Subject: Vacuum lifting beam for sheet and plate

We supply lifting gear to steel stockholders and laser-cutting shops. They ask for a vacuum lifting beam that hangs on an overhead crane, so that one person can move sheet and plate flat, without chains or clamps. We expect to sell about 100 a year.

It must lift 2,000 kg on plates from 3 x 1.5 m to 4 x 2 m, and 1,000 kg on smaller formats down to 2 x 1 m. The thinnest sheet is 3 mm. Surfaces are oily, and thick plate is seldom quite flat. At the lowest vacuum that it signals as safe, it must hold twice the rated load. If power fails, it must keep its grip for five minutes and give a warning. Letting go must take two deliberate actions.

The crane has a 5 t hook with a 44 mm thick bowl. Please stay within 2.0 m from hook to work, 3.5 m in length, 2.0 m in width with the controls, and 300 kg. The operator must steer and work it from beyond the edge of a 2 m wide plate. The crane's radio remote, 64 x 160 x 36 mm, needs a place there.

No supply cable may hang from the crane. We need two hours of pump running on a charge, and overnight charging from 230 V. Halls reach 35 °C. Between jobs the beam must stand on the floor without resting on its seals.

Works cost should stay under €7,000, with no more than €40,000 of tooling. Choice of processes and suppliers is yours.

The designer's answer:

**What the lift asks for**

The rated load is 2,000 x 9.81 = 19.6 kN, so the pads must hold 39.2 kN at the lowest safe vacuum. With about 240 kg of lifter, the hook carries 22 kN. I add two handling cases: a 300 N hand on the handle or pipework, and a 500 N sideways knock on a pad.

**1. Ten pads in five rows**

I set the safe limit at -0.72 bar. The skirt of a 310 mm pad lies flat at its edge, so I count only 264 mm as holding. One pad gives π/4 x 0.264² x 72,000 = 3.94 kN, and ten give 39.4 kN.

Six larger pads in three rows would hold as much. But 3 mm sheet would then span 1,383 mm between rows and sag about 23 mm. With five rows the widest gap is 916 mm and the sag about 4.5 mm.

Each pad has its own valve. On short sheets the four end pads are shut, and six pads carry 1,000 kg. The cabinets keep the middle arm off centre, and its pads hang 148 mm out, so the most loaded of the six takes 184 kg.

**2. A raised chord instead of a plain beam**

A plain 100 x 100 x 5 beam hung at its middle would droop about 8 mm at the end pads. Hung at two points it would be stiff enough, but pump and batteries would need a place outside it.

I put a 1,200 mm chord above the beam on two posts, with two diagonals. This leaves a bay 1,020 mm long and 362 mm high for two cabinets, under the hook. Beam, posts and chord are connected by holes and form a 32 l vacuum reservoir, so no separate tank is bought. All are S355 hollow section. The chord has 8 mm walls, since it carries the lifting eyes between its webs.

Two 2 t slings lead from eyes 1,030 mm apart, at 28° from vertical. Each carries 22 / 2 / cos 28° = 12.5 kN, or 1.27 t. I left out a third eye in the middle for direct hooking: on it alone I estimate 150 to 250 MPa at the ends of its weld, at worst only 1.4 times below the yield point of S355.

**3. Crossarms that move along the beam**

Closed collars could not be fitted past the truss joints. Each arm therefore has a welded hanger plate under the beam, a loose plate above it and four M10 bolts. The pads sit 48 mm to one side of the arm, so the worst bolt carries 981 N of weight and 1,148 N from the offset. At 20 N·m it is preloaded to about 10 kN, so the joint stays closed.

The arms are 50 x 50 x 4 tube in S355. With a pad fully out, 1,962 N acts 350 mm from the hanger's edge and gives about 70 MPa.

**4. Sharing the load on a plate that is not flat**

Rigid stems would let the high spots of a plate take the load. Each 16 mm C45 stem therefore hangs from an upper spring of 142 N/mm: 1 mm of bow shifts only about 140 N between pads. The rated 1,962 N takes 13.8 mm from free length. A flanged spacer inside the spring stops it at about 2,440 N.

The spring's shear is about 680 MPa at the rated load, so it needs shot-peened SiCr spring wire; its fatigue life has still to be worked out. A light lower spring lands the pad.

A 500 N knock on the ball, 155 mm below the guide with the stem fully down, bends it to 193 MPa. The pad swivels 12° on a 36 mm steel ball.

**5. Losing power without losing the plate**

Air runs from pads to valves, manifold, filter and a hand slide valve, then to the reservoir. Pulling the slide vents only the pads and shuts off the reservoir. It has a safety catch, so release takes two actions. Non-return valves hold the vacuum when the pump stops.

When the slide is opened to the pads, about 8 l of air enters the reservoir. From -0.75 bar the system falls to about -0.6 bar, and the pump draws it down again. The gauge reads the pads' side. Its lamp is red and the siren sounds from -0.1 to -0.72 bar; beyond that it is green. A separate small battery keeps this warning alive.

**6. Power on board**

The vane pump draws 240 W at 12 V, or 20 A. Two 33 Ah batteries give 66 Ah over 20 hours, but only about 50 Ah over two; two hours with controls take about 41 Ah. The 10 A charger restores that overnight. Batteries and charger fill one cabinet, pump and controls the other. A fan runs with the pump, since its heat would otherwise stay in the cabinet.

**7. Steering from beside the plate**

A loop of 27 x 3 tube reaches 1,203 mm from the beam's middle, 203 mm beyond a 2 m plate. It carries the slide valve, the filter and, inside its front, a tray for the remote. On a leg of the loop the remote would lie 40 to 210 mm inside the plate's edge. The loop's corners stay free for the hands. A 300 N hand puts 150 N x 1.07 m = 161 N·m into each leg of the loop, or 131 MPa. At a corner, one leg could take up to twice that, 262 MPa, below the 355 of S355.

**8. Standing on the floor**

Four 50 mm square legs slide in sleeves on the end arms, held by ring pins. Lowered, their feet are 72 mm below the free seals. Bars welded on the arms stop the sleeves, so that the legs stand at least 170 mm from the beam's middle line and a hand on the loop can't tip the lifter.

**How the cost aim chooses the processes**

- Only parts needed 1,000 times a year get moulds or dies: pad plates and holders as gravity die castings in A356, seals as compression-moulded NBR, which stands the oil. Castings need draft and machined seats.
- Frame, arms, legs and manifold are sawn tube drilled in jigs.
- Plates, lugs and eyes are laser-cut. Cabinets are laser-cut and folded from 2 mm DC01.
- Stems, balls, caps and sockets are turned. The handle is one bent tube, and the springs are coiled.
- Pump, valves, gauges, fittings, hoses, most electrics, slings and shackles are bought.

**Order of assembly**

1. Weld the frame, leak-test and coat it.
2. Bolt the crossarms under the beam; slide on the leg brackets, then the pad holders.
3. Build each pad with seal, ball, stem, cap and lower spring. Pass the stem up through its holder; add upper spring, spacer and two nuts.
4. Equip the cabinets on the bench, slide them in from the front and screw them down. Lead in the pump's hose and the gauge's tube, then close the covers.
5. Fit manifold, handle and the other hoses, then the slings. Proof-load.

For service, the covers come off from the front. The control cover's leads lie in a loop, so that it comes 200 mm forward with them on. A plug under the beam drains the reservoir.

**Check against the brief**

- 2,000 kg at twofold hold: not shown for the ten pads together, since 39.4 kN against 39.2 rests on the assumed 264 mm, which a pull test must confirm; missed at the worst single pad. With the other rows symmetrical, the off-centre middle row leaves 208 kg on that pad, which then holds 1.9 times. For heavy plates the right inner row is therefore set 148 mm further out, but even then a plate a few millimetres off centre takes one pad just below twofold. The pads must grow, and the upper springs must carry more than 2,440 N before their stops, until the worst pad holds twice its load on a bowed plate centred by eye; 1 mm of bow alone shifts about 14 kg. On 3 m plates the end rows are also moved in, by at least 38 mm with the present pads, to lie wholly on the plate. The diagonals stop them after 68 mm; this travel must grow with the pads, to leave room for a plate off centre. Proof load to be tested. None of the changes that these two lists still call for is in the model yet; all must be made before it is released.
- 1,000 kg on small formats: missed on bowed plate. On a flat one the worst of six pads holds 2.2 times its load, but 2 mm of bow adds about 28 kg and leaves 1.9 times. The larger pads must cover this too.
- Oily and uneven plate: to be tested; NBR seals and sprung stems allow for it.
- 3 mm sheet, 4 x 2 m: to be tested. The ends overhang 617 mm and droop 9 mm as plain cantilevers, perhaps twice that with the give between pads.
- Five minutes without power: to be tested; it depends on leakage.
- Warning: to be tested. Siren, red lamp and their own battery are provided, but the control board's circuit is not yet drawn.
- Two-action release: met at the slide valve by its safety catch, and at the pad valves by levers that latch open and shut. With plain levers, opening the valve of an unused pad during a lift would let air into the manifold with one action.
- 44 mm hook: met; the slings' eyes are drawn for a 44 mm bar, and both, 24 mm wide, fit side by side in the bowl.
- Hook to work: met, 1.80 m.
- Length: met, 3.12 m with the end arms fully out.
- Width: met, 1.78 m.
- Mass: met by estimate, 240 kg.
- Control from beyond a 2 m plate: met for steering, gripping and releasing. The slide valve's sleeve lies about 15 to 80 mm inside the edge, within arm's reach. The pad valves and power button lie about 0.8 m or more in from the edge and are set before the lift.
- A place for the remote: met; it lies about 80 to 145 mm beyond the edge of a 2 m plate.
- No supply cable, two hours' running and overnight charging: met by calculation with new batteries. Worn to 80%, they give about 40 Ah against 41, so larger ones or an earlier replacement must be specified.
- 35 °C: to be tested. I estimate the cabinet air at 16 K above the hall.
- Standing clear of the seals: met, by 72 mm, or about 41 under a pad tilted by its full 12°.
- Cost: not costed, so neither the €7,000 nor the €40,000 of tooling is shown to be kept; both need suppliers' quotes. Shared tube sizes, the frame as reservoir and few moulds serve it.

Weak spots, accepted where no change is named:

- All pads share one manifold, so a torn pad hose affects every pad until its valve is shut. Each manifold outlet needs a valve that a rush of air closes, and lamp and siren must warn when one has closed. How that is sensed has to be worked out; that the valve stays open while gripping has to be tested.
- Parked, with the leg brackets at their inner stops, the lifter tips at an estimated 18°. Its centre of mass lies about 29 mm toward the loop, 166 mm inside the feet's edge, which gives 240 x 9.81 x 0.166 = 391 N·m. A 300 N hand that pulls the loop slantwise down has about 325 N·m. Without the stops the feet could go 65 mm further in, which would leave only 238 N·m.
- A pad set far in must be moved out before its leg is lowered; a label on the end arms must say so.
- Above about 500 m altitude the pump may not reach its switch-off point. The buyer must be asked how high the halls lie; the switch may need another setting.
- The welds of the slings' two eyes must still be checked: 11 kN upward and 5.9 kN inward, 68 mm above a 140 mm long foot, put about 200 N/mm on its outer end, against 157 on the middle eye that I left out. Scaled from that eye's estimate, this is 190 to 320 MPa, at worst 1.1 times below the yield point, so the foot must be lengthened or the chord's wall stiffened under it.

design.py (build123d, millimetres) builds the pieces and their assembly, and ends with product, the parts list, where each made piece names the folder of its shop programs. Its other words: bodies: what moves as one, the first standing still; joins: how the copies of a body hold; joints: a tree, each at 0 in the pose drawn; stops: copies that meet at the end of a range; followers: pushed along until they touch; springs: their two ends; cables: drawn only; order: each copy with the way it comes from, and how far; show: about six seconds of the product at work; stands: false if it is held, hung or bolted down; mounted: what a wall, door or bench holds; part_of: the larger machine; carries: the load of its use; yearly: how many are made in a year; spec: the ratings, loads, sizes and flows of such a product; drives: what moves each axis; tools: tool points with their payload. Part 1 of 4:

FILE: design.py
"""Crane-hung vacuum plate lifting beam: 2000 kg, ten pads, 12 V battery supply."""
import math

from build123d import *


UP, DOWN, LEFT, RIGHT, FRONT, BACK = (0, 0, 1), (0, 0, -1), (-1, 0, 0), (1, 0, 0), (0, -1, 0), (0, 1, 0)
BOTH = (-1, 1)
CUT = Mode.SUBTRACT


def sin(angle):
    return math.sin(math.radians(angle))


def cos(angle):
    return math.cos(math.radians(angle))


def tan(angle):
    return math.tan(math.radians(angle))


# Threads: major diameter, pitch, tap drill. Screws without a lock nut or lock washer get threadlocker.
M6, M8, M16, M45 = (6, 1, 5), (8, 1.25, 6.8), (16, 2, 14), (45, 1.5, 43.5)
M16_FINE, M22_FINE = (16, 1.5, 14.5), (22, 1.5, 20.5)
G14, G38, G12 = (13.16, 1.337, 11.8), (16.66, 1.337, 15.25), (20.96, 1.814, 19)
# Ports are parallel; fittings have taper threads R to ISO 7-1 and PTFE tape.
# They wedge and seal on the flanks, and are tightened on until they point the right way
STAND_OFF = 1.5  # of a tight fitting's hexagon from its port; the taper is drawn parallel

# The work
SHEET_L, SHEET_W, SHEET_T, DECK_T = 2440, 1220, 3, 12
LIP_Z, LIP_PRESS = 75, 0.5  # the lips just bear; the vacuum then draws each pad down to its bead
SHEET_TOP = LIP_Z + LIP_PRESS

# Hollow sections: width, height, wall, corner radius. The chord's wall carries the eyes between its webs
BEAM, CHORD, POST, DIAGONAL = (100, 100, 5, 8), (100, 80, 8, 12), (80, 80, 5, 8), (50, 50, 4, 6)
RAIL, ARM, LEG, SLEEVE, MANIFOLD = (40, 40, 4, 6), (50, 50, 4, 6), (50, 50, 3, 5), (60, 60, 4, 6), (30, 30, 4, 5)

# Frame; beam, posts and chord together are the vacuum reservoir
BEAM_L, BEAM_Z, CHORD_L, END_T, END_INSET = 2800, 340, 1200, 5, 2
CHORD_END_INSET = 5  # a diagonal pulls on this plate: the land takes a 5 mm fillet weld all round
BEAM_TOP, BEAM_BOTTOM, BEAM_FACE = BEAM_Z + BEAM[1] / 2, BEAM_Z - BEAM[1] / 2, -BEAM[0] / 2
POST_X, POST_H = 550, 362
CHORD_BOTTOM = BEAM_TOP + POST_H
CHORD_Z, CHORD_TOP = CHORD_BOTTOM + CHORD[1] / 2, CHORD_BOTTOM + CHORD[1]
DIAGONAL_ANGLE, DIAGONAL_RISE = 35, 400
DIAGONAL_L = DIAGONAL_RISE / sin(DIAGONAL_ANGLE)
DIAGONAL_FOOT = CHORD_L / 2 + DIAGONAL_RISE / tan(DIAGONAL_ANGLE)
DIAGONAL_TOE = DIAGONAL[1] / 2 / sin(DIAGONAL_ANGLE)
EYE_X, EYE_W, EYE_H, EYE_T, EYE_R, EYE_SHOULDER = 515, 140, 130, 15, 55, 35
SLOT_W, SLOT_H, SLOT_Z = 60, 80, 58
STOP_LUG, STOP_LUG_HOLE = (22, 24, 15), 12
PORT_X, BOSS_D, BOSS_H = 462, 24, 20
DRAIN_X, LINK_D, PORT_D = 400, 20, 12
STANDPIPE_D, STANDPIPE_BORE, STANDPIPE_L, BOSS_TAP, BOSS_DRILL = 14, 10, 33, 12, 15  # draws air from above rust and water
PAD_BLOCK = (40, 72, 10)  # takes the bracket's screws, so that none enters the reservoir

# Crossarms and hangers
ARM_XS, ARM_SIDES, ARM_L = (-1335, -720, -100, 720, 1335), (-1, -1, -1, 1, 1), 1000
HANGER, HANGER_BOLTS = (104, 150, 10), (82, 112)  # the bolts take 20 N m and lock nuts; more would dish the plates
ARM_Z = BEAM_BOTTOM - HANGER[2] - ARM[1] / 2
TIP_STOP_Y, STOP_HEAD_D, CAP_T = 470, 10, 6
INNER_STOP_YS, RIVET_NUT_D, RIVET_HEAD = (-185, 130), 9, 0.5  # keep the stems off valve levers and cabinets

# Pad holders
PAD_Y, STEM_OFFSET = 410, 48
HOLDER_W, HOLDER_L, HOLDER_R, HOLDER_BORE, HOLDER_BORE_R, HOLDER_DRAFT = 64, 80, 9, 51.2, 4, 1.5  # the arm's section strays by 0.5
GUIDE_D, GUIDE_H, GUIDE_RING_D, GUIDE_RING_H, KNOB_BOSS_D, KNOB_BOSS_X = 33, 66, 38, 6, 18, 39
GUIDE_RIB_W = 6
BUSH_BORE, BUSH_D, BUSH_L, BUSH_FLANGE_D, BUSH_FLANGE_T = 16.1, 22, 30, 28, 3
BUSH_PRESS = 0.045  # s7 in a seat reamed H7
KNOB_D, KNOB_STUD = 32, 20

# Pads, measured from the lip of one that holds the sheet
PAD_D, RIM_D, RIM_Z, RIM_T, RING_D, RING_BORE, RING_TOP = 310, 244, 14, 6, 258, 226, 26
FREE_LIP_D, FREE_LIP_DROP = 304, 10  # a free skirt hangs deeper and steeper; the vacuum spreads it
HUB_D, HUB_TOP, HUB_DRAFT, RIBS, RIB_T, RIB_REACH, RIB_FILLET = 62, 45, 3, 6, 4, 108, 2
PAD_PORT_R, PAD_PORT_D, PAD_PORT_TOP = 92, 26, 30
KERB_D, KERB_W, KERB_H = 223, 6, 3.5  # a raised ring just inside the seal
BEAD_D, BEAD_Z, LIP_W, LIP_T = 220, 9, 5, 2  # the sheet comes to rest on this bead
BUFFER_D, BUFFER_T = 40, 3  # a rubber disc under the hub, level with the bead, so that only rubber touches the work
HUB_FOOT = BEAD_Z + BUFFER_T
NOTCHES, NOTCH_W, NOTCH_DEPTH = 8, 8, 2  # lead the vacuum past the bead, out to the lip
RIM_SQUEEZE = 0.9  # of each cheek of the seal on the plate's rim, 13 to 15%
BALL_D, BALL_Z, BALL_FLAT, NECK_D, NECK_TOP, SEAT_R = 36, 33, 15, 22, 26, 18.1
BALL_TAP, BALL_DRILL, STEM_IN_BALL = 25, 29, 22
LOCK_PIN_D, LOCK_PIN_Z, LOCK_HOLE_D = 4, 21, 5.5  # keeps the ball from unscrewing
RELIEF_D, RELIEF_Z, RELIEF_W, WELL_D, WELL_Z = 46, 29, 4, 20, 16
SWIVEL_CAP_T, SWIVEL_CAP_BORE, SPIGOT_L, SPIGOT_RELIEF = 5, 30, 11, (42.6, 2.5)
SPANNER_R, SPANNER_D, SPANNER_DEPTH = 26.5, 4, 6  # the cap takes 60 N m and threadlocker
SWIVEL, LEANS = 12, (-8, 0, 0, 0, 0)  # the pads' tilt about Y, arm by arm
PORT_ANGLES = (300, 330, 205, 200, 250, 220, 320, 200, 220, 210)

# Stems and springs; the six inner pads stand on the sheet, the outer four hang free
STEM_D, STEM_L, STEM_THREADS = 16, 318, (26, 38)
STEM_UP, STEM_DOWN, LANDED = 40, 16, 28
WASHER_T, NUT_H = 3, 14.8
# The light lower spring lands the pad. The upper one stands on the holder, carries the load and shares it out: 142 N/mm, 2440 N at its stop; its ends are ground
# Every lift works it from slack, so it is of oil-tempered SiCr wire (EN 10270-2 TDSiCr), shot-peened and preset; listed as spring steel
LOWER_SPRING, UPPER_SPRING = (28, 3, 12, 142), (33.5, 6.5, 6.5, 78.2)  # outside, wire, active coils, free length; drawn as tubes
UPPER_L = 77  # on a hanging pad, whose nuts bear on it
UPPER_GIVE = 1.1  # a landed stem lifts its nuts clear, and the spring then bears only its spacer; drawn 0.1 short of free
GUIDE_BOTTOM, GUIDE_TOP = (ARM_Z + s * (GUIDE_H / 2 + BUSH_FLANGE_T) for s in BOTH)
HANGING_BALL_Z = LIP_Z + BALL_Z - LANDED
LOWER_L = GUIDE_BOTTOM - (HANGING_BALL_Z + NECK_TOP + WASHER_T)
SPACER_D, SPACER_WALL = 20, 1.5  # end stop inside the lower spring
UPPER_SPACER_D, UPPER_SPACER_BORE, SPACER_FLANGE_D, SPACER_FLANGE_T = 18.5, 16.25, 30, 3  # hangs in the upper spring by its flange
UPPER_SPACER_L = SPACER_FLANGE_T + UPPER_L - STEM_DOWN

# Parking legs
LEG_Y, LEG_L, LEG_PIN_Z, LEG_TRAVEL, SLEEVE_L, PIN_D, PIN_HOLE = 175, 355, 65, 225, 60, 10, 10.5
STOP_BAR, STOP_BAR_Y = (30, 20, 8), 130  # keeps the legs so far out that a hand on the loop can't tip the parked lifter
LEG_DROP = LEG_TRAVEL + 2  # past the pin's hole, so that the pin always finds it
LEG_STOP_Z = LEG_PIN_Z + LEG_DROP + SLEEVE_L / 2 + STOP_HEAD_D / 2
PIN_L, PIN_DRAWN = 70, 66
FOOT_STOP_Z = 15  # a second screw, toward the arm, keeps the leg from being drawn out upward
LEG_RISE = LEG_PIN_Z - SLEEVE_L / 2 - FOOT_STOP_Z - STOP_HEAD_D / 2

# Manifold
MANIFOLD_L, MANIFOLD_Y, MANIFOLD_CAP_T = 2000, -185, 3
BRACKET_X, BRACKET_W, BRACKET_T, BRACKET_R, BRACKET_H, BRACKET_L = 545, 30, 8, 15, 87, 158
BRACKET_HOLE_ZS, U_BOLT_SPAN, U_BOLT_LEG = (26, 72), 37, 18
BRACKET_Y, BRACKET_Z = BEAM_FACE - PAD_BLOCK[2], BEAM_BOTTOM - 3
MANIFOLD_Z = BRACKET_Z + BRACKET_T + MANIFOLD[1] / 2
MANIFOLD_TOP = MANIFOLD_Z + MANIFOLD[1] / 2
VALVE_XS = (-980, -880, -780, -680, -40, -130, 780, 680, 980, 880)  # in the order of the pads: front, rear
VALVE_PIVOT, VALVE_H, TAIL_L, TAIL_HEX = 28, 50, 22, 7
SOCKET_D, SOCKET_L, SOCKET_HOLE, SOCKET_RIM = 17.8, 8.5, 18, (20, 1.5)  # sunk in the tube, for seven threads
STUB_X, STUB_D, STUB_BORE, STUB_L = 165, 20, 14, 40
SENSE_X, SENSE_TUBE_D, RESTRICTOR_D, FITTING_H = 61, 6, 0.8, 14  # the gauge's tap behind the manifold; a torn tube leaks only through the restrictor
PAD_HOSE, MAIN_HOSE, BIG_HOSE = (10, 14), (12, 17), (19, 25)  # bore, outside

# Handle
HANDLE_X, HANDLE_Y, HANDLE_Z, HANDLE_L, HANDLE_R, HANDLE_D, HANDLE_WALL, HANDLE_RISE = 270, -70, 360, 1120, 180, 27, 3, 1.5
HANDLE_BASE, HANDLE_BASE_X, HANDLE_LUG, HANDLE_PLATE = (60, 100, 6), 268, (56, 100, 8), (52, 100, 6)
HANDLE_BOLT_Y, HANDLE_BOLT_PITCH = -90, 70
HANDLE_SEAM_X = HANDLE_X - HANDLE_D / 2 - HANDLE_PLATE[2]
GRIP_VALVE_X, GRIP_VALVE_ALONG, GRIP_VALVE_DROP, VALVE_BRACKET_H, VALVE_BRACKET_T = 150, 820, 5, 44, 6
SPOOL_HEX, SPOOL_D, SPOOL_L, SLIDE_L, SLIDE_TRAVEL, NIPPLE_HEX = 18, 24, 111, 60, 15, 8
FILTER_D, FILTER_L, FILTER_NECK, FILTER_PORT_Z, FILTER_PORT_R, ELBOW_H, ELBOW_REACH = 90, 80, 14, 50, 57, 16, 16
TIES, TIE_W, TIE_T = ((690, 200), (290, 135)), 4.8, 1.2  # along the handle, and the hose's angle round it
TIE_SPAN = (HANDLE_D + MAIN_HOSE[1]) / 2 + 1
TRAY_W, TRAY_L, TRAY_H, TRAY_LIP_H, TRAY_X, TRAY_DROP, TRAY_TILT = 100, 168, 46, 32, -76, 52, 12  # lies along the straight front of the loop

# Cabinets, measured from the middle of the floor's underside
CAB_X, CAB_W, CAB_H, CAB_D, SKIN, FOLD_R, FLANGE = 206, 396, 314, 236, 2, 2, 25
CAB_Z = BEAM_TOP + RAIL[1]
RAIL_L, RAIL_OFFSET, CAB_SCREW_Y, ANGLE, ANGLE_GAP = 240, 182, 100, (40, 5), 2.5
CAB_GAP = POST_H - RAIL[1] - CAB_H - ANGLE[1]  # room to slide a cabinet in past the angles' R6 roots; pressure screws in the angles take it up
RAIL_HOLE, RAIL_ACCESS, RAIL_WASHER, PRESSURE_SCREW_L = 11, 23, (22, 6.6, 2), 10  # the floor's screws float by 2.5, for the weldment's tolerance
COVER_EDGE, COVER_HOLE = 14, 6.5
LOCK_M4, LOCK_M5, LOCK_M6 = (8, 4.3, 0.5), (10, 5.3, 0.6), (11, 6.4, 0.7)  # serrated washers under the short screws, against the pump's shaking
COVER_XS = [(k - 2) * (CAB_W - 2 * COVER_EDGE) / 4 for k in range(5)]
COVER_SCREWS = [(x, z) for z in (COVER_EDGE, CAB_H - COVER_EDGE) for x in COVER_XS] + [(x, CAB_H / 2) for x in COVER_XS[::4]]
PANEL_Z, GAUGE_X, METER_X, LAMP_X, BUTTON_X = 138, -97, -19, 52, 99
GAUGE_CUT, METER_CUT, PANEL_HOLE = (30, 30), (45, 26), 22.5  # 22 mm devices to IEC 60947-5-1
GLAND_X, GLAND_Y, INLET_X, GROMMET_X, GROMMET_HOLE, ISOLATOR_AT = 148, -90, -99, 128, 24, (-60, 50)
TUBE_GROMMET_AT, TUBE_GROMMET_HOLE, SIREN_AT = (SENSE_X - CAB_X, 88), 10, (-45, 250)
FAN, FAN_AT, FAN_BORE, FAN_PITCH, GRILLE_PITCH = (92, 25), (50, 220), 88, 82.5, 9  # blows in past the alarm battery while the pump runs
FAN_SCREWS = [(a * FAN_PITCH / 2, b * FAN_PITCH / 2) for a in BOTH for b in BOTH]
BACK_Y = CAB_D / 2 - SKIN
BATTERY, BATTERY_X, BATTERY_Y, BATTERY_LIP = (130, 195, 160), 65, 10, 20
STRAP_W, STRAP_FOOT, STRAP_HOLE, STRAP_GAP, STRAP_PAD = 30, 28, 18, 2, (25, 40, 3)
ALARM_BATTERY, ALARM_AT, ALARM_TRAY_L, ALARM_LIP = (97, 43, 52), (95, 230), 44, 32
CHARGER, CHARGER_AT, CHARGER_SCREWS = (170, 85, 50), (-50, 244), [(x, z) for x in (-70, 70) for z in (-30, 30)]
FUSE_AT, EARTH_AT, RELAY_AT, BAR_AT, TWO_SCREWS = (115, 250), (-160, 270), (-16, 265), (-16, 190), [(-20, 0), (20, 0)]
CONTROL_FUSE_AT, COVER_EARTH_AT = (-16, 226), (-150, 240)
BOARD, BOARD_AT, BOARD_SCREWS, STANDOFF_L = (110, 80, 1.6), (-110, 235), [(x, z) for x in (-50, 50) for z in (-35, 35)], 10
BOARD_R = 2
BOARD_PLUGS = {"J1": (-34, 30), "J2": (30, 30), "J4": (10, 30), "J3": (-38, -30), "J7": (-12, -30), "J6": (8, -30), "J5": (30, -30),
               "J8": (39, 2), "J9": (42, 16)}  # pin 1
POWER_PITCH = 3.96  # of J1 and J2, JST VH
LOOM_X, LOOM_Y, LOOM_Z, LOOM_PITCH = 25, -100, 715, 2.5  # the service loop of the control cover's leads, under the roof
PUMP_AT, PUMP_FEET, PUMP_AXIS, PUMP_INLET, MOUNT_H = (-35, 15), [(x, y) for x in (-70, 70) for y in (-62, 62)], 62, (75, 120), 20
CHECK_VALVE_L, RESERVOIR_VALVE_L, SENSOR_BLOCK, SENSOR_PORT_Z, TRAP_L = 36, 18, (40, 30, 60), 42, 46
FUSE_CASE, FUSE_TOP, RELAY_CASE, RELAY_TOP, WALL_THREAD = (56, 24, 12), (44, 18, 14), (56, 34, 12), (32, 32, 36), 10
VENTS, VENT = [(20 * k, 85) for k in range(-7, 8)], (60, 5)
TOP_VENTS = [(70 * k, 298) for k in range(-2, 3)]  # let out warm air and the batteries' gas

# Rigging
SLING_ANGLE, SLING_W, SHACKLE_PIN, SHACKLE_BAR, SHACKLE_JAW, SHACKLE_BOW_R, SHACKLE_BOW_Z = 28, 60, 16, 13, 21, 23, 40
HOOK_R, HOOK_BAR, HOOK_SHANK, HOOK_NUT_Z, CROSSHEAD = 57, 44, 46, 198, (72, 70, 38)
BLOCK_RISE, BLOCK_D, BLOCK_TURN, AXLE_D, SHEAVE_X, GUARD_W, ROPE_SLOT, ROPE_SLOT_Z = 270, 230, -12, 48, 76, 70, (28, 122), 30
GUARD_BAND, SHEAVE_R, ROPE_D = 16, 104, 11
HOIST, FALL_L = 800, 950  # the crane's lift, and as much of the rope's four falls as that takes
BIGHT_R, BIGHT_TURN = math.hypot(SHEAVE_X, SHEAVE_R), math.degrees(math.atan2(SHEAVE_R, SHEAVE_X))
SLOT_TOP_Z = CHORD_TOP + SLOT_Z + (SLOT_H - SLOT_W) / 2
HOOK_Z = SLOT_TOP_Z + EYE_X / tan(SLING_ANGLE)
PIN_ALONG = (SLOT_W - SHACKLE_PIN) / 2
SLING_START = SHACKLE_BOW_Z + SHACKLE_BOW_R - 3.4
SLING_L = EYE_X / sin(SLING_ANGLE) - PIN_ALONG - SLING_START - HOOK_R + 2.1


def drilled(at, along, d, depth):
    return {"at": at, "along": along, "d": d, "depth": depth}


def tapped(at, along, thread, tap_depth, depth):
    return {**drilled(at, along, thread[2], depth), "tap": thread[0], "pitch": thread[1], "tap_depth": tap_depth}


# Jig-drilled holes
BEAM_HOLES = [drilled((s * POST_X, 0, BEAM[1] / 2), DOWN, LINK_D, 14) for s in BOTH] + [drilled((DRAIN_X, 0, -BEAM[1] / 2), UP, PORT_D, 12)]
CHORD_HOLES = [drilled((s * POST_X, 0, -CHORD[1] / 2), UP, LINK_D, 17) for s in BOTH] + [drilled((PORT_X, 0, -CHORD[1] / 2), UP, STANDPIPE_D + 0.5, 15)]
DIAGONAL_HOLES = [drilled((80, 0, -DIAGONAL[1] / 2), UP, 4, 8)]  # weld vent
STOP_LUG_HOLES = [tapped((STOP_LUG_HOLE, 0, STOP_LUG[2]), DOWN, M6, 18, 21)]
PAD_BLOCK_HOLES = [tapped((0, z - BEAM[1] / 2, PAD_BLOCK[2]), DOWN, M6, 13, 16) for z in BRACKET_HOLE_ZS]
RAIL_HOLES = [drilled((s * CAB_SCREW_Y, 0, side * RAIL[1] / 2), (0, 0, -side), d, 13) for s in BOTH for side, d in ((1, RAIL_HOLE), (-1, RAIL_ACCESS))]
ANGLE_HOLES = [tapped((s * CAB_SCREW_Y, CAB_W / 2 + ANGLE_GAP + ANGLE[1] - RAIL_OFFSET, 0), UP, M6, 8, 11) for s in BOTH]
ARM_HOLES = [drilled((s * TIP_STOP_Y, 0, ARM[1] / 2), DOWN, 6.4, 9) for s in BOTH] + [drilled((y, 0, -ARM[1] / 2), UP, RIVET_NUT_D, 10) for y in INNER_STOP_YS]
LEG_HOLES = [drilled((z - LEG_L / 2, -LEG[0] / 2, 0), BACK, PIN_HOLE, LEG[0] + 5) for z in (LEG_PIN_Z, LEG_PIN_Z + LEG_TRAVEL)] + [
    drilled((LEG_STOP_Z - LEG_L / 2, -LEG[0] / 2, 0), BACK, 6.4, 8), drilled((FOOT_STOP_Z - LEG_L / 2, 0, -LEG[1] / 2), UP, 6.4, 8)]
LEG_SLEEVE_HOLES = [drilled((0, -SLEEVE[0] / 2, 0), BACK, PIN_HOLE, SLEEVE[0] + 5)]
ARM_SLEEVE_HOLES = [drilled((0, -SLEEVE[0] / 2, 0), BACK, 10.5, 9)]
MANIFOLD_HOLES = [drilled((x, 0, MANIFOLD[1] / 2), DOWN, SOCKET_HOLE, 12) for x in sorted(VALVE_XS)] + [
    drilled((STUB_X, -MANIFOLD[0] / 2, 0), BACK, STUB_BORE, 11), drilled((SENSE_X, MANIFOLD[0] / 2, 0), FRONT, SOCKET_HOLE, 12)]
BRACKET_HOLES = [drilled((0, 0, BEAM_BOTTOM + z - BRACKET_Z), FRONT, 6.6, 12) for z in BRACKET_HOLE_ZS] + [
    drilled((0, MANIFOLD_Y - BRACKET_Y + s * U_BOLT_SPAN / 2, 0), UP, 7, 12) for s in BOTH]
HOLDER_HOLES = [tapped((-KNOB_BOSS_X, 0, 0), RIGHT, M8, 18, 22)]
PAD_PLATE_HOLES = [tapped((PAD_PORT_R, 0, PAD_PORT_TOP), DOWN, G14, 20, 24)]
SWIVEL_CAP_HOLES = [drilled((s * SPANNER_R, 0, SWIVEL_CAP_T), DOWN, SPANNER_D, SPANNER_DEPTH) for s in BOTH]
# Any ball fits any stem, as a castle nut does: it is screwed on to the nearest half turn at which the holes meet, at most 0.5 off in height.
# The pin is tight in the stem only, and the ball's wider hole gives it 0.75 each way
BALL_HOLES = [drilled((0, -NECK_D / 2, LOCK_PIN_Z), BACK, LOCK_HOLE_D, NECK_D + 3)]
STEM_HOLES = [drilled((0, -STEM_D / 2, LOCK_PIN_Z - NECK_TOP + STEM_IN_BALL), BACK, LOCK_PIN_D, STEM_D + 3)]
SENSOR_HOLES = [tapped((0, 0, 0), UP, G12, 14, 17), drilled((0, 0, 0), UP, 10, 48),
                tapped((SENSOR_BLOCK[0] / 2, 0, SENSOR_PORT_Z), LEFT, G38, 12, 15), tapped((-SENSOR_BLOCK[0] / 2, 0, SENSOR_PORT_Z), RIGHT, G14, 12, 15)]


# ---------------------------------------------------------------- sketches and plain features
def facing(at, along):
    return Plane(origin=at, z_dir=along)


def outline(points, plane=Plane.XZ):
    with BuildSketch(plane) as sketch:
        Polygon(*points, align=None)
    return sketch.sketch


def disc(d, plane):
    with BuildSketch(plane) as sketch:
        Circle(d / 2)
    return sketch.sketch


def oblong(w, h, r, plane):
    with BuildSketch(plane) as sketch:
        RectangleRounded(w, h, r)
    return sketch.sketch


def folded(points, thickness, radius, plane):
    """The section of a folded strip, from the corners of its middle line."""
    with BuildSketch(plane) as sketch:
        with BuildLine():
            middle = FilletPolyline(*points, radius=radius + thickness / 2)
        trace(middle.edges(), line_width=thickness)
    return sketch.sketch


def rod(d, start, end, plane=Plane.XY, mode=Mode.ADD):
    extrude(disc(d, plane.offset(start)), end - start, mode=mode)


def block(w, h, r, start, end, plane=Plane.XY, mode=Mode.ADD):
    extrude(oblong(w, h, r, plane.offset(start)), end - start, mode=mode)


def hexagon(flats, start, end, plane=Plane.XY, mode=Mode.ADD):
    with BuildSketch(plane.offset(start)) as sketch:
        RegularPolygon(flats / 2, 6, major_radius=False)
    extrude(sketch.sketch, end - start, mode=mode)


def over(x, y):
    return Plane.XY.shift_origin((x, y, 0))


def drill(holes):
    for hole in holes:
        r, depth, mouth = hole["d"] / 2, hole["depth"], facing(hole["at"], hole["along"])
        thread = [(hole["tap"] / 2, 0), (hole["tap"] / 2, hole["tap_depth"]), (r, hole["tap_depth"])] if "tap" in hole else [(r, 0)]
        section = outline([(0, 0), *thread, (r, depth), (0, depth + r * tan(31))], Plane(mouth.origin, mouth.x_dir, -mouth.y_dir))
        revolve(section, Axis(mouth.origin, mouth.z_dir), mode=CUT)


def tube(section, length, holes=()):
    """A length of hollow section, centred on the X axis."""
    w, h, wall, r = section
    with BuildPart() as part:
        with BuildSketch(Plane.YZ):
            RectangleRounded(w, h, r)
            RectangleRounded(w - 2 * wall, h - 2 * wall, r - wall, mode=CUT)
        extrude(amount=length / 2, both=True)
        drill(holes)
    return part.part


def plate(size, r, cut=(), holes=(), centre=(0, 0)):
    with BuildPart() as part:
        with BuildSketch():
            with Locations(centre):
                RectangleRounded(size[0], size[1], r)
            for x, y, d in cut:
                with Locations((x, y)):
                    Circle(d / 2, mode=CUT)
        extrude(amount=size[2])
        drill(holes)
    return part.part


def ring(outside, bore, length):
    with BuildPart() as part:
        rod(outside, 0, length)
        rod(bore, 0, length, mode=CUT)
    return part.part


# ---------------------------------------------------------------- frame
def make_main_beam():
    return tube(BEAM, BEAM_L - 2 * END_T, BEAM_HOLES)


def make_top_chord():
    return tube(CHORD, CHORD_L - 2 * END_T, CHORD_HOLES)


def make_post():
    return tube(POST, POST_H)


def end_plate(section, thickness, inset):
    return plate((section[0] - 2 * inset, section[1] - 2 * inset, thickness), section[3] - inset)


def make_beam_end_plate():
    return end_plate(BEAM, END_T, END_INSET)


def make_chord_end_plate():
    return end_plate(CHORD, END_T, CHORD_END_INSET)


def make_diagonal():
    w, h, wall, r = DIAGONAL
    with BuildPart() as part:
        block(w, h, r, -h, DIAGONAL_L + h, Plane.YZ)
        block(w - 2 * wall, h - 2 * wall, r - wall, -h, DIAGONAL_L + h, Plane.YZ, CUT)
        split(bisect_by=facing((0, 0, 0), (cos(DIAGONAL_ANGLE), 0, sin(DIAGONAL_ANGLE))))
        split(bisect_by=facing((DIAGONAL_L, 0, 0), (-sin(DIAGONAL_ANGLE), 0, cos(DIAGONAL_ANGLE))))
        drill(DIAGONAL_HOLES)
    return part.part


def make_lifting_eye():
    crown = EYE_H - EYE_R
    rise = crown - EYE_SHOULDER
    lean = math.degrees(math.acos(EYE_R / math.hypot(EYE_W / 2, rise)) - math.atan2(rise, EYE_W / 2))
    x, y = EYE_R * cos(lean), crown + EYE_R * sin(lean)
    with BuildPart() as part:
        with BuildSketch():
            with BuildLine():
                Polyline((-x, y), (-EYE_W / 2, EYE_SHOULDER), (-EYE_W / 2, 0), (EYE_W / 2, 0), (EYE_W / 2, EYE_SHOULDER), (x, y))
                ThreePointArc((x, y), (0, EYE_H), (-x, y))
            make_face()
            with Locations((0, SLOT_Z)):
                SlotOverall(SLOT_H, SLOT_W, rotation=90, mode=CUT)
        extrude(amount=EYE_T)
    return part.part


def make_stop_lug(holes=STOP_LUG_HOLES):
    return plate(STOP_LUG, 2, holes=holes, centre=(STOP_LUG[0] / 2, 0))


def make_port_boss():
    """Weld socket, G3/8."""
    with BuildPart() as part:
        rod(BOSS_D, 0, BOSS_H)
        chamfer(part.edges().sort_by(Axis.Z)[-1], 1)
        rod(G38[0], 0, BOSS_H, mode=CUT)
    return part.part


def make_suction_boss():
    """Weld socket, G3/8, with a standpipe that reaches up into the chord."""
    with BuildPart() as part:
        rod(BOSS_D, 0, BOSS_H)
        rod(STANDPIPE_D, -STANDPIPE_L, 0)
        chamfer([part.edges().sort_by(Axis.Z)[k] for k in (0, -1)], 1)
        drill([tapped((0, 0, BOSS_H), DOWN, G38, BOSS_TAP, BOSS_DRILL)])
        rod(STANDPIPE_BORE, -STANDPIPE_L, BOSS_H, mode=CUT)
    return part.part


def make_cabinet_rail():
    return tube(RAIL, RAIL_L, RAIL_HOLES)


def make_cabinet_angle():
    leg, wall = ANGLE  # without its root radius
    with BuildPart() as part:
        extrude(outline([(0, 0), (leg, 0), (leg, wall), (wall, wall), (wall, leg), (0, leg)], Plane.YZ), RAIL_L / 2, both=True)
        drill(ANGLE_HOLES)
    return part.part


def make_bracket_pad(holes=PAD_BLOCK_HOLES):
    return plate(PAD_BLOCK, 3, holes=holes)


def make_handle_base():
    return plate(HANDLE_BASE, 6)


def make_handle_lug():
    reach = BEAM_FACE - HANDLE_BASE[2] - HANDLE_BOLT_Y
    return plate(HANDLE_LUG, 4, [(0, s * HANDLE_BOLT_PITCH / 2, 11) for s in BOTH], centre=(reach - HANDLE_LUG[0] / 2, 0))


# ---------------------------------------------------------------- crossarms and legs
HANGER_HOLES = [(a * HANGER_BOLTS[0] / 2, b * HANGER_BOLTS[1] / 2) for a in BOTH for b in BOTH]


def make_crossarm():
    return tube(ARM, ARM_L, ARM_HOLES)


def make_hanger_plate():
    return plate(HANGER, 5, [(x, y, 11) for x, y in HANGER_HOLES])


def make_clamp_plate():
    return make_hanger_plate()


def make_stop_bar():
    return plate(STOP_BAR, 2)


def make_leg():
    return tube(LEG, LEG_L, LEG_HOLES)


def make_leg_sleeve():
    return tube(SLEEVE, SLEEVE_L, LEG_SLEEVE_HOLES)


def make_arm_sleeve():
    return tube(SLEEVE, SLEEVE_L, ARM_SLEEVE_HOLES)


# ---------------------------------------------------------------- pad units
def holder_casting(stock=0.0):
    """Sleeve, guide with three rings and a rib, and knob boss; the die parts square to the crossarm."""
    narrow, top, r, wide = HOLDER_L * tan(HOLDER_DRAFT), GUIDE_H / 2, GUIDE_D / 2, GUIDE_RING_D / 2
    half = [(wide, GUIDE_RING_H / 2 - 1), (r, GUIDE_RING_H / 2 + 1), (r, top - GUIDE_RING_H - 1), (wide, top - GUIDE_RING_H + 1), (wide, top + 2 * stock), (0, top + 2 * stock)]
    with BuildPart() as part:
        loft([oblong(HOLDER_W - abs(s) * narrow, HOLDER_W - abs(s) * narrow, HOLDER_R - abs(s) * narrow / 2, Plane.XZ.offset(s * HOLDER_L / 2)) for s in (-1, 0, 1)], ruled=True)
        with BuildSketch(Plane.XZ.shift_origin((STEM_OFFSET, 0, 0))) as guide:
            Polygon(*[(x, -z) for x, z in reversed(half)], *half, align=None)
            fillet([v for v in guide.vertices() if abs(v.Y) < top - 1], 1.5)
        revolve(axis=Axis((STEM_OFFSET, 0, 0), UP))
        rib = [(r - 2, -GUIDE_RIB_W / 2 - 1), (wide - 0.5, 1 - GUIDE_RIB_W / 2), (wide - 0.2, 0), (wide - 0.5, GUIDE_RIB_W / 2 - 1), (r - 2, GUIDE_RIB_W / 2 + 1)]
        extrude(outline(rib, over(STEM_OFFSET, 0)), top - GUIDE_RING_H / 2, both=True)
        web = Plane.XZ.shift_origin((STEM_OFFSET - 10, 0, 0))
        loft([oblong(20 - abs(s), 58 - abs(s), 2, web.offset(s * 11)) for s in (-1, 0, 1)], ruled=True)
        extrude(disc(KNOB_BOSS_D + 3, facing((-HOLDER_W / 2 + 2, 0, 0), LEFT)), KNOB_BOSS_X - HOLDER_W / 2 + 3, taper=9)
        for s in BOTH:
            split(bisect_by=facing((-KNOB_BOSS_X, 0, 0), (1, s * tan(2), 0)))
            for end in BOTH if stock else ():
                split(bisect_by=facing((0, 0, end * (top + stock)), (0, s * tan(HOLDER_DRAFT), -end)))
    return part.part


def make_pad_holder():
    r, top = BUSH_D / 2, GUIDE_H / 2
    seat = [(0, -top), (r + 0.5, -top), (r, 0.5 - top), (r, top - 0.5), (r + 0.5, top), (0, top)]
    with BuildPart() as part:
        add(holder_casting())
        block(HOLDER_BORE, HOLDER_BORE, HOLDER_BORE_R, -HOLDER_L / 2, HOLDER_L / 2, Plane.XZ, CUT)
        revolve(outline([(STEM_OFFSET + x, z) for x, z in seat]), Axis((STEM_OFFSET, 0, 0), UP), mode=CUT)
        drill(HOLDER_HOLES)
    return part.part


def pad_casting(stock=0.0):
    """Disc, hub, ribs, kerb and two port bosses; the die parts at the disc's underside."""
    deck, rim, hub = RIM_Z + RIM_T, RIM_D / 2 + stock, HUB_D / 2
    root = hub + (HUB_TOP - deck) * tan(HUB_DRAFT)
    with BuildPart() as part:
        revolve(outline([(0, HUB_FOOT), (hub - 8, HUB_FOOT), (hub, RIM_Z), (rim + stock / 4, RIM_Z), (rim, deck), (root, deck),
                         (hub - stock * tan(HUB_DRAFT), HUB_TOP + stock), (0, HUB_TOP + stock)]), Axis.Z)
        for k in range(RIBS):
            across = Plane.YZ.rotated((0, 0, (k + 0.5) * 360 / RIBS))
            ends = [(hub - 2, HUB_TOP - 2), (RIB_REACH, deck + RIB_FILLET + 0.5)]
            flare = [RIB_T / 2 + (top - deck + 1) * tan(HUB_DRAFT) for _, top in ends]
            loft([outline([(-w, deck - 1), (w, deck - 1), (RIB_T / 2, top), (-RIB_T / 2, top)], across.offset(r)) for (r, top), w in zip(ends, flare)], ruled=True)
        for s, top in ((1, PAD_PORT_TOP), (-1, deck + 4)):
            extrude(disc(PAD_PORT_D + 2, over(s * PAD_PORT_R, 0).offset(deck)), top - deck, taper=6)
        top_face = part.faces().filter_by(Plane.XY).filter_by_position(Axis.Z, deck - 0.1, deck + 0.1)[0]
        fillet([edge for wire in top_face.inner_wires() for edge in wire.edges()], RIB_FILLET)
        with BuildSketch(Plane.XZ.shift_origin(((KERB_D - KERB_W) / 2, 0, deck))) as kerb:
            Trapezoid(KERB_W, KERB_H, 75, align=(Align.CENTER, Align.MIN))
            Rectangle(KERB_W + 4, 1, align=(Align.CENTER, Align.MAX))
            fillet([v for v in kerb.vertices() if abs(v.X) < KERB_W / 2 + 1], 1.5)
        revolve(axis=Axis.Z)
    return part.part


def make_pad_plate():
    with BuildPart() as part:
        add(pad_casting())
        rod(M45[0], RELIEF_Z, HUB_TOP, mode=CUT)
        rod(RELIEF_D, RELIEF_Z, RELIEF_Z + RELIEF_W, mode=CUT)
        with Locations((0, 0, BALL_Z)):
            Sphere(SEAT_R, arc_size1=-60, align=None, mode=CUT)
        rod(WELL_D, WELL_Z, RELIEF_Z, mode=CUT)
        drill(PAD_PLATE_HOLES)
    return part.part


GROOVE_BOTTOM, GROOVE_TOP = RIM_Z + RIM_SQUEEZE, RIM_Z + RIM_T - RIM_SQUEEZE
SEAL_COLLAR = [(RING_BORE / 2, GROOVE_TOP), (RING_BORE / 2 + 0.5, RING_TOP), (RING_D / 2, RING_TOP), (RING_D / 2 + 1, RIM_Z + 3)]
SEAL_BEAD = [(RING_D / 2 - 1, RIM_Z - 3), (RIM_D / 2 + 1, BEAD_Z), (BEAD_D / 2 + 0.5, BEAD_Z), (BEAD_D / 2, GROOVE_BOTTOM)]
SEAL_GROOVE = [(RIM_D / 2, GROOVE_BOTTOM), (RIM_D / 2, GROOVE_TOP)]


def make_pad_seal(lip_d=FREE_LIP_D, drop=FREE_LIP_DROP):
    lip = [(lip_d / 2, LIP_T - drop), (lip_d / 2, -drop), (lip_d / 2 - LIP_W, -drop)]
    with BuildPart() as part:
        with BuildSketch(Plane.XZ) as section:
            Polygon(*SEAL_COLLAR, *lip, *SEAL_BEAD, *SEAL_GROOVE, align=None)
            fillet([section.vertices().sort_by_distance(corner)[0] for corner in SEAL_COLLAR[1:] + SEAL_BEAD[:3]], 2)
        revolve(axis=Axis.Z)
        with BuildSketch():
            with PolarLocations(BEAD_D / 2 - 1, NOTCHES, start_angle=180 / NOTCHES):
                Rectangle((RING_D - BEAD_D) / 2, NOTCH_W, align=(Align.MIN, Align.CENTER))
        extrude(amount=BEAD_Z + NOTCH_DEPTH, mode=CUT)
    return part.part


def make_pad_seal_landed():
    """The same seal with its skirt spread on the sheet."""
    return make_pad_seal(PAD_D, 0)


def make_swivel_ball():
    with BuildPart() as part:
        Sphere(BALL_D / 2)
        split(bisect_by=Plane.XY.offset(-BALL_FLAT))
        rod(NECK_D, 0, NECK_TOP)
        chamfer(part.edges().sort_by(Axis.Z)[-1], 0.5)
        drill([tapped((0, 0, NECK_TOP), DOWN, M16, BALL_TAP, BALL_DRILL), *BALL_HOLES])
    return part.part


def make_swivel_cap():
    r, thread, (relief, width) = HUB_D / 2, M45[0] / 2, SPIGOT_RELIEF
    with BuildPart() as part:
        revolve(outline([(0, -SPIGOT_L), (thread - 1, -SPIGOT_L), (thread, 1 - SPIGOT_L), (thread, -width), (relief / 2, -width), (relief / 2, 0),
                         (r, 0), (r, SWIVEL_CAP_T - 1), (r - 1, SWIVEL_CAP_T), (0, SWIVEL_CAP_T)]), Axis.Z)
        rod(SWIVEL_CAP_BORE, -SPIGOT_L, SWIVEL_CAP_T, mode=CUT)
        with Locations((0, 0, BALL_Z - HUB_TOP)):
            Sphere(SEAT_R, mode=CUT)
        drill(SWIVEL_CAP_HOLES)
    return part.part


def make_stem():
    with BuildPart() as part:
        rod(STEM_D, 0, STEM_L)
        chamfer([part.edges().sort_by(Axis.Z)[k] for k in (0, -1)], 1.5)
        drill(STEM_HOLES)
    return part.part


def make_lower_spacer():
    return ring(SPACER_D, SPACER_D - 2 * SPACER_WALL, LOWER_L - STEM_UP)


def make_upper_spacer():
    """The upper spring's cap, guide and end stop; the nuts bear on z = 0."""
    with BuildPart() as part:
        rod(SPACER_FLANGE_D, 0, SPACER_FLANGE_T)
        rod(UPPER_SPACER_D, SPACER_FLANGE_T, UPPER_SPACER_L)
        rod(UPPER_SPACER_BORE, 0, UPPER_SPACER_L, mode=CUT)
    return part.part


def make_lower_spring(lift=0):
    return ring(LOWER_SPRING[0], LOWER_SPRING[0] - 2 * LOWER_SPRING[1], LOWER_L - lift)


def make_upper_spring(give=0):
    return ring(UPPER_SPRING[0], UPPER_SPRING[0] - 2 * UPPER_SPRING[1], UPPER_L + give)


# ---------------------------------------------------------------- manifold
def make_manifold():
    return tube(MANIFOLD, MANIFOLD_L - 2 * MANIFOLD_CAP_T, MANIFOLD_HOLES)


def make_manifold_cap():
    return end_plate(MANIFOLD, MANIFOLD_CAP_T, 1)


STUB_BARBS = [(STUB_D / 2 - 1, STUB_L), (STUB_D / 2, STUB_L - 6), (STUB_D / 2 - 0.5, STUB_L - 8), (STUB_D / 2, STUB_L - 14), (STUB_D / 2, 0)]


def make_manifold_stub():
    with BuildPart() as part:
        revolve(outline([(STUB_BORE / 2, 0), (STUB_BORE / 2, STUB_L), *STUB_BARBS]), Axis.Z)
    return part.part


BRACKET_LINE = [(-BRACKET_L, BRACKET_T / 2), (-BRACKET_T / 2, BRACKET_T / 2), (-BRACKET_T / 2, BRACKET_H)]


def make_manifold_bracket(holes=BRACKET_HOLES):
    with BuildPart() as part:
        extrude(folded(BRACKET_LINE, BRACKET_T, BRACKET_R, Plane.YZ), BRACKET_W / 2, both=True)
        drill(holes)
    return part.part


def make_valve_socket():
    """Weld socket, G1/4."""
    with BuildPart() as part:
        rod(SOCKET_D, -SOCKET_L, 0)
        chamfer(part.edges().sort_by(Axis.Z)[0], 0.5)
        rod(SOCKET_RIM[0], 0, SOCKET_RIM[1])
        rod(G14[0], -SOCKET_L, SOCKET_RIM[1], mode=CUT)
    return part.part


# ---------------------------------------------------------------- handle
def make_handle():
    with BuildPart() as part:
        with BuildLine():
            FilletPolyline((-HANDLE_X, 0), (-HANDLE_X, -HANDLE_L), (HANDLE_X, -HANDLE_L), (HANDLE_X, 0), radius=HANDLE_R)
        with BuildSketch(facing((-HANDLE_X, 0, 0), FRONT)):
            Circle(HANDLE_D / 2)
            Circle(HANDLE_D / 2 - HANDLE_WALL, mode=CUT)
        sweep()
    return part.part


def make_handle_plate():
    return plate(HANDLE_PLATE, 8, [(0, s * HANDLE_BOLT_PITCH / 2, 11) for s in BOTH])


def make_valve_bracket():
    span = HANDLE_X - GRIP_VALVE_X
    with BuildPart() as part:
        with BuildSketch():
            SlotCenterPoint((span / 2, GRIP_VALVE_DROP / 2), (span, GRIP_VALVE_DROP), VALVE_BRACKET_H)
            Circle(21.5 / 2, mode=CUT)
            with Locations((span, GRIP_VALVE_DROP)):
                Circle(HANDLE_D / 2 + 0.1, mode=CUT)
                Rectangle(VALVE_BRACKET_H, 2 * VALVE_BRACKET_H, align=(Align.MIN, Align.CENTER), mode=CUT)
        extrude(amount=VALVE_BRACKET_T)
    return part.part


def channel_line(width, height):
    x = (width - SKIN) / 2
    return [(-x, height), (-x, SKIN / 2), (x, SKIN / 2), (x, height)]


TRAY_LINE = channel_line(TRAY_W, TRAY_H)


def make_tray():
    with BuildPart() as part:
        extrude(folded(TRAY_LINE, SKIN, FOLD_R, Plane.YZ), TRAY_L / 2, both=True)
        for k in range(-2, 3):
            block(14, 7, 1.5, 0, -TRAY_W, Plane.XZ.shift_origin((30 * k, 0, TRAY_H - 12)), CUT)
            for s in BOTH:
                block(14, 7, 1.5, 0, SKIN, over(30 * k, s * (TRAY_W / 2 - 16)), CUT)
    return part.part


def make_tray_lip():
    return plate((TRAY_W, TRAY_LIP_H, SKIN), 2)


# ---------------------------------------------------------------- cabinets
SHELL_Y, SHELL_W = (CAB_D - SKIN) / 2, CAB_W - 2 * SKIN
SHELL_LINE = [(-SHELL_Y, FLANGE), (-SHELL_Y, SKIN / 2), (SHELL_Y, SKIN / 2), (SHELL_Y, CAB_H - SKIN / 2), (-SHELL_Y, CAB_H - SKIN / 2), (-SHELL_Y, CAB_H - FLANGE)]
CAB_SCREWS = [(a * RAIL_OFFSET, b * CAB_SCREW_Y) for a in BOTH for b in BOTH]
STRAP_SCREWS = [(s * (BATTERY_X + BATTERY[0] / 2 + STRAP_GAP + STRAP_HOLE), BATTERY_Y) for s in BOTH]
ALARM_SCREWS = [(0, s * (ALARM_BATTERY[2] / 2 + STRAP_GAP + STRAP_HOLE)) for s in BOTH]


def around(centre, pattern):
    return [(centre[0] + a, centre[1] + b) for a, b in pattern]


def shell(floor, back, roof):
    """Floor, back and roof in one fold. Each list gives (diameter, places)."""
    with BuildPart() as part:
        extrude(folded(SHELL_LINE, SKIN, FOLD_R, Plane.YZ), SHELL_W / 2, both=True)
        for plane, holes in ((Plane.XY, [(8.7, CAB_SCREWS), *floor]), (Plane.XY.offset(CAB_H - SKIN), roof),
                             (Plane.XZ.offset(-CAB_D / 2), back), (Plane.XZ.offset(BACK_Y), [(6.4, COVER_SCREWS[:10])])):
            for d, places in holes:
                with BuildSketch(plane):
                    with Locations(*places):
                        Circle(d / 2)
                extrude(amount=SKIN, mode=CUT)
        with BuildSketch(Plane.XZ.offset(-CAB_D / 2)):
            with Locations(*VENTS):
                SlotOverall(*VENT, rotation=90)
            with Locations(*TOP_VENTS):
                SlotOverall(*VENT)
        extrude(amount=SKIN, mode=CUT)
    return part.part


BATTERY_BACK_SCREWS = around(CHARGER_AT, CHARGER_SCREWS) + around(FUSE_AT, TWO_SCREWS)
PUMP_BACK_SCREWS = around(RELAY_AT, TWO_SCREWS) + around(CONTROL_FUSE_AT, TWO_SCREWS) + around(BAR_AT, TWO_SCREWS)


def make_battery_shell():
    return shell([(16.5, [(GLAND_X, GLAND_Y)]), (6.6, STRAP_SCREWS)], [(4.5, BATTERY_BACK_SCREWS), (6.6, [EARTH_AT])], [(PANEL_HOLE, [(INLET_X, GLAND_Y)])])


def make_pump_shell():
    return shell([(16.5, [(-GLAND_X, GLAND_Y)]), (GROMMET_HOLE, [(GROMMET_X, GLAND_Y)]), (TUBE_GROMMET_HOLE, [TUBE_GROMMET_AT]), (6.6, around(PUMP_AT, PUMP_FEET))],
                 [(4.5, PUMP_BACK_SCREWS), (6.6, around(ALARM_AT, ALARM_SCREWS)), (4.2, around(BOARD_AT, BOARD_SCREWS))], [])


SIDE_LINE = [(-SHELL_Y, FLANGE), (-SHELL_Y, SKIN / 2), (CAB_D / 2, SKIN / 2)]
SIDE_FLANGE_L = CAB_H - 2 * FLANGE - 2

def make_cabinet_side():
    web = CAB_D - SKIN - FOLD_R
    with BuildPart() as part:
        extrude(folded(SIDE_LINE, SKIN, FOLD_R, Plane.YZ), SIDE_FLANGE_L / 2, both=True)
        block(CAB_H, web, SKIN + FOLD_R, 0, SKIN, over(0, (CAB_D - web) / 2))
        rod(6.4, 0, SKIN, facing((0, -CAB_D / 2, COVER_EDGE), BACK), CUT)
    return part.part


def make_isolator_side():
    """A side with holes for isolator and siren, and the fan's grille."""
    with BuildPart() as part:
        add(make_cabinet_side())
        with BuildSketch():
            with Locations(*[(z - CAB_H / 2, y) for y, z in (ISOLATOR_AT, SIREN_AT)]):
                Circle(PANEL_HOLE / 2)
            with Locations((FAN_AT[1] - CAB_H / 2, FAN_AT[0])):
                with Locations(*FAN_SCREWS):
                    Circle(4.5 / 2)
                for across in (k * GRILLE_PITCH for k in range(-4, 5)):
                    with Locations((across, 0)):
                        SlotOverall(round(2 * math.sqrt((FAN_BORE / 2 - 1) ** 2 - across ** 2)), VENT[1], rotation=90)
        extrude(amount=SKIN, mode=CUT)
    return part.part


def cover_plate(*holes):
    return plate((CAB_W, CAB_H, SKIN), 3, [*[(x, z, COVER_HOLE) for x, z in COVER_SCREWS], *holes], centre=(0, CAB_H / 2))


def make_battery_cover():
    return cover_plate((*COVER_EARTH_AT, M6[0]))


def make_control_cover():
    with BuildPart() as part:
        add(cover_plate())
        with BuildSketch():
            for x, size in ((GAUGE_X, GAUGE_CUT), (METER_X, METER_CUT)):
                with Locations((x, PANEL_Z)):
                    RectangleRounded(*size, 0.5)
            with Locations((LAMP_X, PANEL_Z), (BUTTON_X, PANEL_Z)):
                Circle(PANEL_HOLE / 2)
        extrude(amount=SKIN, mode=CUT)
    return part.part


BATTERY_TRAY_LINE = channel_line(BATTERY[1] + 2 * (SKIN + FOLD_R), BATTERY_LIP)
BATTERY_TRAY_L = 2 * BATTERY_X + BATTERY[0] - 10
ALARM_TRAY_LINE = channel_line(ALARM_BATTERY[0] + 2 * (SKIN + STRAP_GAP), ALARM_LIP)


def cradle(line, length):
    with BuildPart() as part:
        extrude(folded(line, SKIN, FOLD_R, Plane.YZ), length / 2, both=True)
    return part.part


def make_battery_tray():
    return cradle(BATTERY_TRAY_LINE, BATTERY_TRAY_L)


def make_alarm_tray():
    return cradle(ALARM_TRAY_LINE, ALARM_TRAY_L)


def hat_line(width, height):
    half = [(width / 2 + SKIN / 2, height + SKIN / 2), (width / 2 + SKIN / 2, SKIN / 2), (width / 2 + STRAP_FOOT, SKIN / 2)]
    return [(-y, z) for y, z in reversed(half)] + half


BATTERY_STRAP_LINE = hat_line(2 * (BATTERY_X + STRAP_GAP) + BATTERY[0], BATTERY[2] + SKIN + STRAP_GAP)
ALARM_STRAP_LINE = hat_line(ALARM_BATTERY[2] + 2 * STRAP_GAP, ALARM_BATTERY[1] + SKIN + STRAP_GAP)


def strap(line):
    with BuildPart() as part:
        extrude(folded(line, SKIN, FOLD_R, Plane.YZ), STRAP_W / 2, both=True)
        for s in BOTH:
            rod(6.6, 0, SKIN, over(0, s * (line[-1][0] - STRAP_FOOT + STRAP_HOLE)), CUT)
    return part.part


def make_battery_strap():
    return strap(BATTERY_STRAP_LINE)


def make_alarm_strap():
    return strap(ALARM_STRAP_LINE)


def make_sensor_block():
    with BuildPart() as part:
        Box(*SENSOR_BLOCK, align=(Align.CENTER, Align.CENTER, Align.MIN))
        drill(SENSOR_HOLES)
    return part.part


def make_control_board():
    return plate(BOARD, BOARD_R, [(x, y, 3.2) for x, y in BOARD_SCREWS])


# ---------------------------------------------------------------- standard parts
def make_cap_screw(d, length):
    head, key = {6: (10, 5), 10: (16, 8)}[d]
    with BuildPart() as part:
        revolve(outline([(0, -length), (d / 2 - 0.6, -length), (d / 2, 0.6 - length), (d / 2, 0), (head / 2, 0), (head / 2, 0.9 * d), (head / 2 - 0.09 * d, d), (0, d)]), Axis.Z)
        hexagon(key, 0.45 * d, d, mode=CUT)
    return part.part


def make_button_screw(d, length):
    head, high, key = {3: (5.7, 1.65, 2), 4: (7.6, 2.2, 2.5), 5: (9.5, 2.75, 3), 6: (10.5, 3.3, 4)}[d]
    with BuildPart() as part:
        with BuildSketch(Plane.XZ):
            with BuildLine():
                Polyline((0.2 * head, high), (0, high), (0, -length), (0.39 * d, -length), (d / 2, 0.11 * d - length), (d / 2, 0), (head / 2, 0), (head / 2, 0.15 * high))
                ThreePointArc((head / 2, 0.15 * high), (0.39 * head, 0.6 * high), (0.2 * head, high))
            make_face()
        revolve(axis=Axis.Z)
        hexagon(key, 0.4 * high, high, mode=CUT)
    return part.part


def make_nut(d, flats, high, collar=0):
    corner = flats / 2 / cos(30)
    with BuildPart() as part:
        hexagon(flats, 0, high)
        revolve(outline([(0, 0), (flats / 2 - 0.05, 0), (corner + 0.05, 0.12 * high), (corner + 0.05, 0.88 * high), (flats / 2 - 0.05, high), (0, high)]), Axis.Z, mode=Mode.INTERSECT)
        if collar:
            extrude(disc(0.94 * flats, Plane.XY.offset(high)), collar, taper=20)
        rod(d, 0, high + collar, mode=CUT)
    return part.part


def make_clinch_nut(d):
    shank, body, high = {5: (6.4, 8.7, 2), 6: (8.7, 11, 4)}[d]
    with BuildPart() as part:
        rod(body, 0, high)
        rod(shank, -0.9, 0)
        rod(d, -0.9, high, mode=CUT)
    return part.part


def make_clinch_stud():
    with BuildPart() as part:
        rod(M6[0], 0, 12)
        chamfer(part.edges().sort_by(Axis.Z)[-1], 0.6)
    return part.part


def make_rivet_nut():
    with BuildPart() as part:
        rod(RIVET_NUT_D, -14, 0)
        rod(STOP_HEAD_D, 0, RIVET_HEAD)
        rod(M6[0], -14, 0, mode=CUT)
        rod(7, -6, RIVET_HEAD, mode=CUT)
    return part.part


def make_guide_bush():
    with BuildPart() as part:
        rod(BUSH_D + BUSH_PRESS, BUSH_FLANGE_T - BUSH_L, 0)
        chamfer(part.edges().sort_by(Axis.Z)[0], 0.5)
        rod(BUSH_FLANGE_D, 0, BUSH_FLANGE_T)
        rod(BUSH_BORE, -BUSH_L, BUSH_FLANGE_T, mode=CUT)
    return part.part


def make_star_knob():
    """The stud's tip is at the origin."""
    with BuildPart() as part:
        with BuildSketch(Plane.XY.offset(KNOB_STUD + 9)) as star:
            Circle(KNOB_D / 2)
            with PolarLocations(KNOB_D / 2 + 2, 7, start_angle=25):
                Circle(5, mode=CUT)
            fillet([v for v in star.vertices() if abs(v.Y) > 0.01], 1.5)
        extrude(amount=11)
        rod(15, KNOB_STUD, KNOB_STUD + 9)
        rod(M8[0], 0, KNOB_STUD)
    return part.part


def make_tube_cap(section):
    w, h, wall, r = section
    with BuildPart() as part:
        block(w, h, r, 0, CAP_T)
        fillet(part.edges().group_by(Axis.Z)[-1], 3)
        block(w - 2 * wall, h - 2 * wall, r - wall, -14, 0)  # its ribs grip the tube; drawn smooth
        block(w - 2 * wall - 5, h - 2 * wall - 5, 1, -14, 2, mode=CUT)
    return part.part


def make_centre_buffer():
    with BuildPart() as part:
        revolve(outline([(0, 0), (BUFFER_D / 2, 0), (0.42 * BUFFER_D, -BUFFER_T), (0, -BUFFER_T)]), Axis.Z)
    return part.part


def make_leg_pin():
    """Detent pin with a pull ring; the head bears on z = 0."""
    with BuildPart() as part:
        rod(PIN_D, -PIN_L, 0)
        chamfer(part.edges().sort_by(Axis.Z)[0], 1.5)
        rod(14, 0, 10)
        with Locations((PIN_D / 2 - 1.8, 0, -SLEEVE[0] - 1.5)):
            Sphere(2)  # stands 1.5 proud behind the sleeve; drawn pressed in
        with Locations((0, -14, 6)):
            Torus(14, 1.1)
    return part.part


def make_u_bolt():
    x, top = U_BOLT_SPAN / 2, MANIFOLD[1] + 3
    with BuildPart() as part:
        with BuildLine(Plane.YZ):
            FilletPolyline((-x, -U_BOLT_LEG), (-x, top), (x, top), (x, -U_BOLT_LEG), radius=7)
        with BuildSketch(over(0, -x).offset(-U_BOLT_LEG)):
            Circle(3)
        sweep()
    return part.part


# ---------------------------------------------------------------- bought vacuum parts
def hose_tail(plane, hose, start):
    """A barb for the hose, standing on the plane, and its passage from start."""
    rod(hose[0], 0, TAIL_L, plane)  # without its ridges
    rod(hose[0] - 2.5, start, TAIL_L, plane, CUT)


def make_hose_barb(thread, flats, hose, high=TAIL_HEX):
    with BuildPart() as part:
        rod(thread[0], -10, 0)
        hexagon(flats, 0, high)
        hose_tail(Plane.XY.offset(high), hose, -10 - high)
    return part.part


def make_reservoir_valve():
    return make_hose_barb(G38, 19, MAIN_HOSE, RESERVOIR_VALVE_L)  # membrane and strainer are left out


def make_gauge_fitting():
    with BuildPart() as part:
        rod(G14[0], -10, 0)
        hexagon(14, 0, FITTING_H - 4)
        rod(12, FITTING_H - 4, FITTING_H)  # release collar
        rod(SENSE_TUBE_D, -2, FITTING_H, mode=CUT)
        rod(RESTRICTOR_D, -10, 0, mode=CUT)
    return part.part


def make_hose_clip(hose, bore=None):
    """Worm-drive clip, with the hose wall that it squeezes."""
    with BuildPart() as part:
        rod(hose[1] + 2, 0, 9)
        screw = facing((0, -hose[1] / 2 - 2.5, 4.5), RIGHT)
        rod(7, -6, 7, screw)
        hexagon(7, 7, 13, screw)
        rod(bore or hose[0], 0, 9, mode=CUT)
    return part.part


def make_cable_tie():
    """Round the handle's tube and the hose beside it."""
    slope = (HANDLE_D - MAIN_HOSE[1] - 1) / 2 / TIE_SPAN
    with BuildPart() as part:
        with BuildSketch():
            for grow, mode in ((TIE_T, Mode.ADD), (0, CUT)):
                loops = [(0, HANDLE_D / 2 + grow), (TIE_SPAN, (MAIN_HOSE[1] + 1) / 2 + grow)]
                side = [(x + r * slope, r * math.sqrt(1 - slope ** 2)) for x, r in loops]
                Polygon(*[(x, -y) for x, y in side], *side[::-1], align=None, mode=mode)
                for x, r in loops:
                    with Locations((x, 0)):
                        Circle(r, mode=mode)
            with Locations((TIE_SPAN + MAIN_HOSE[1] / 2 + 3.5, 0)):
                Rectangle(5.5, 7)
        extrude(amount=TIE_W / 2, both=True)
    return part.part


def make_valve_body():
    spindle = facing((0, 0, VALVE_PIVOT), FRONT)
    with BuildPart() as part:
        rod(G14[0], -8, 3)
        hexagon(17, 3, 12)
        rod(20, 12, VALVE_H - 9)
        hexagon(17, VALVE_H - 9, VALVE_H)
        rod(13, 0, 16, spindle)
        hose_tail(Plane.XY.offset(VALVE_H), PAD_HOSE, -VALVE_H - 8)
        with Locations((0, 0, VALVE_PIVOT)):
            Sphere(7.05, mode=CUT)
        rod(6.1, 0, 16, spindle, CUT)
    return part.part
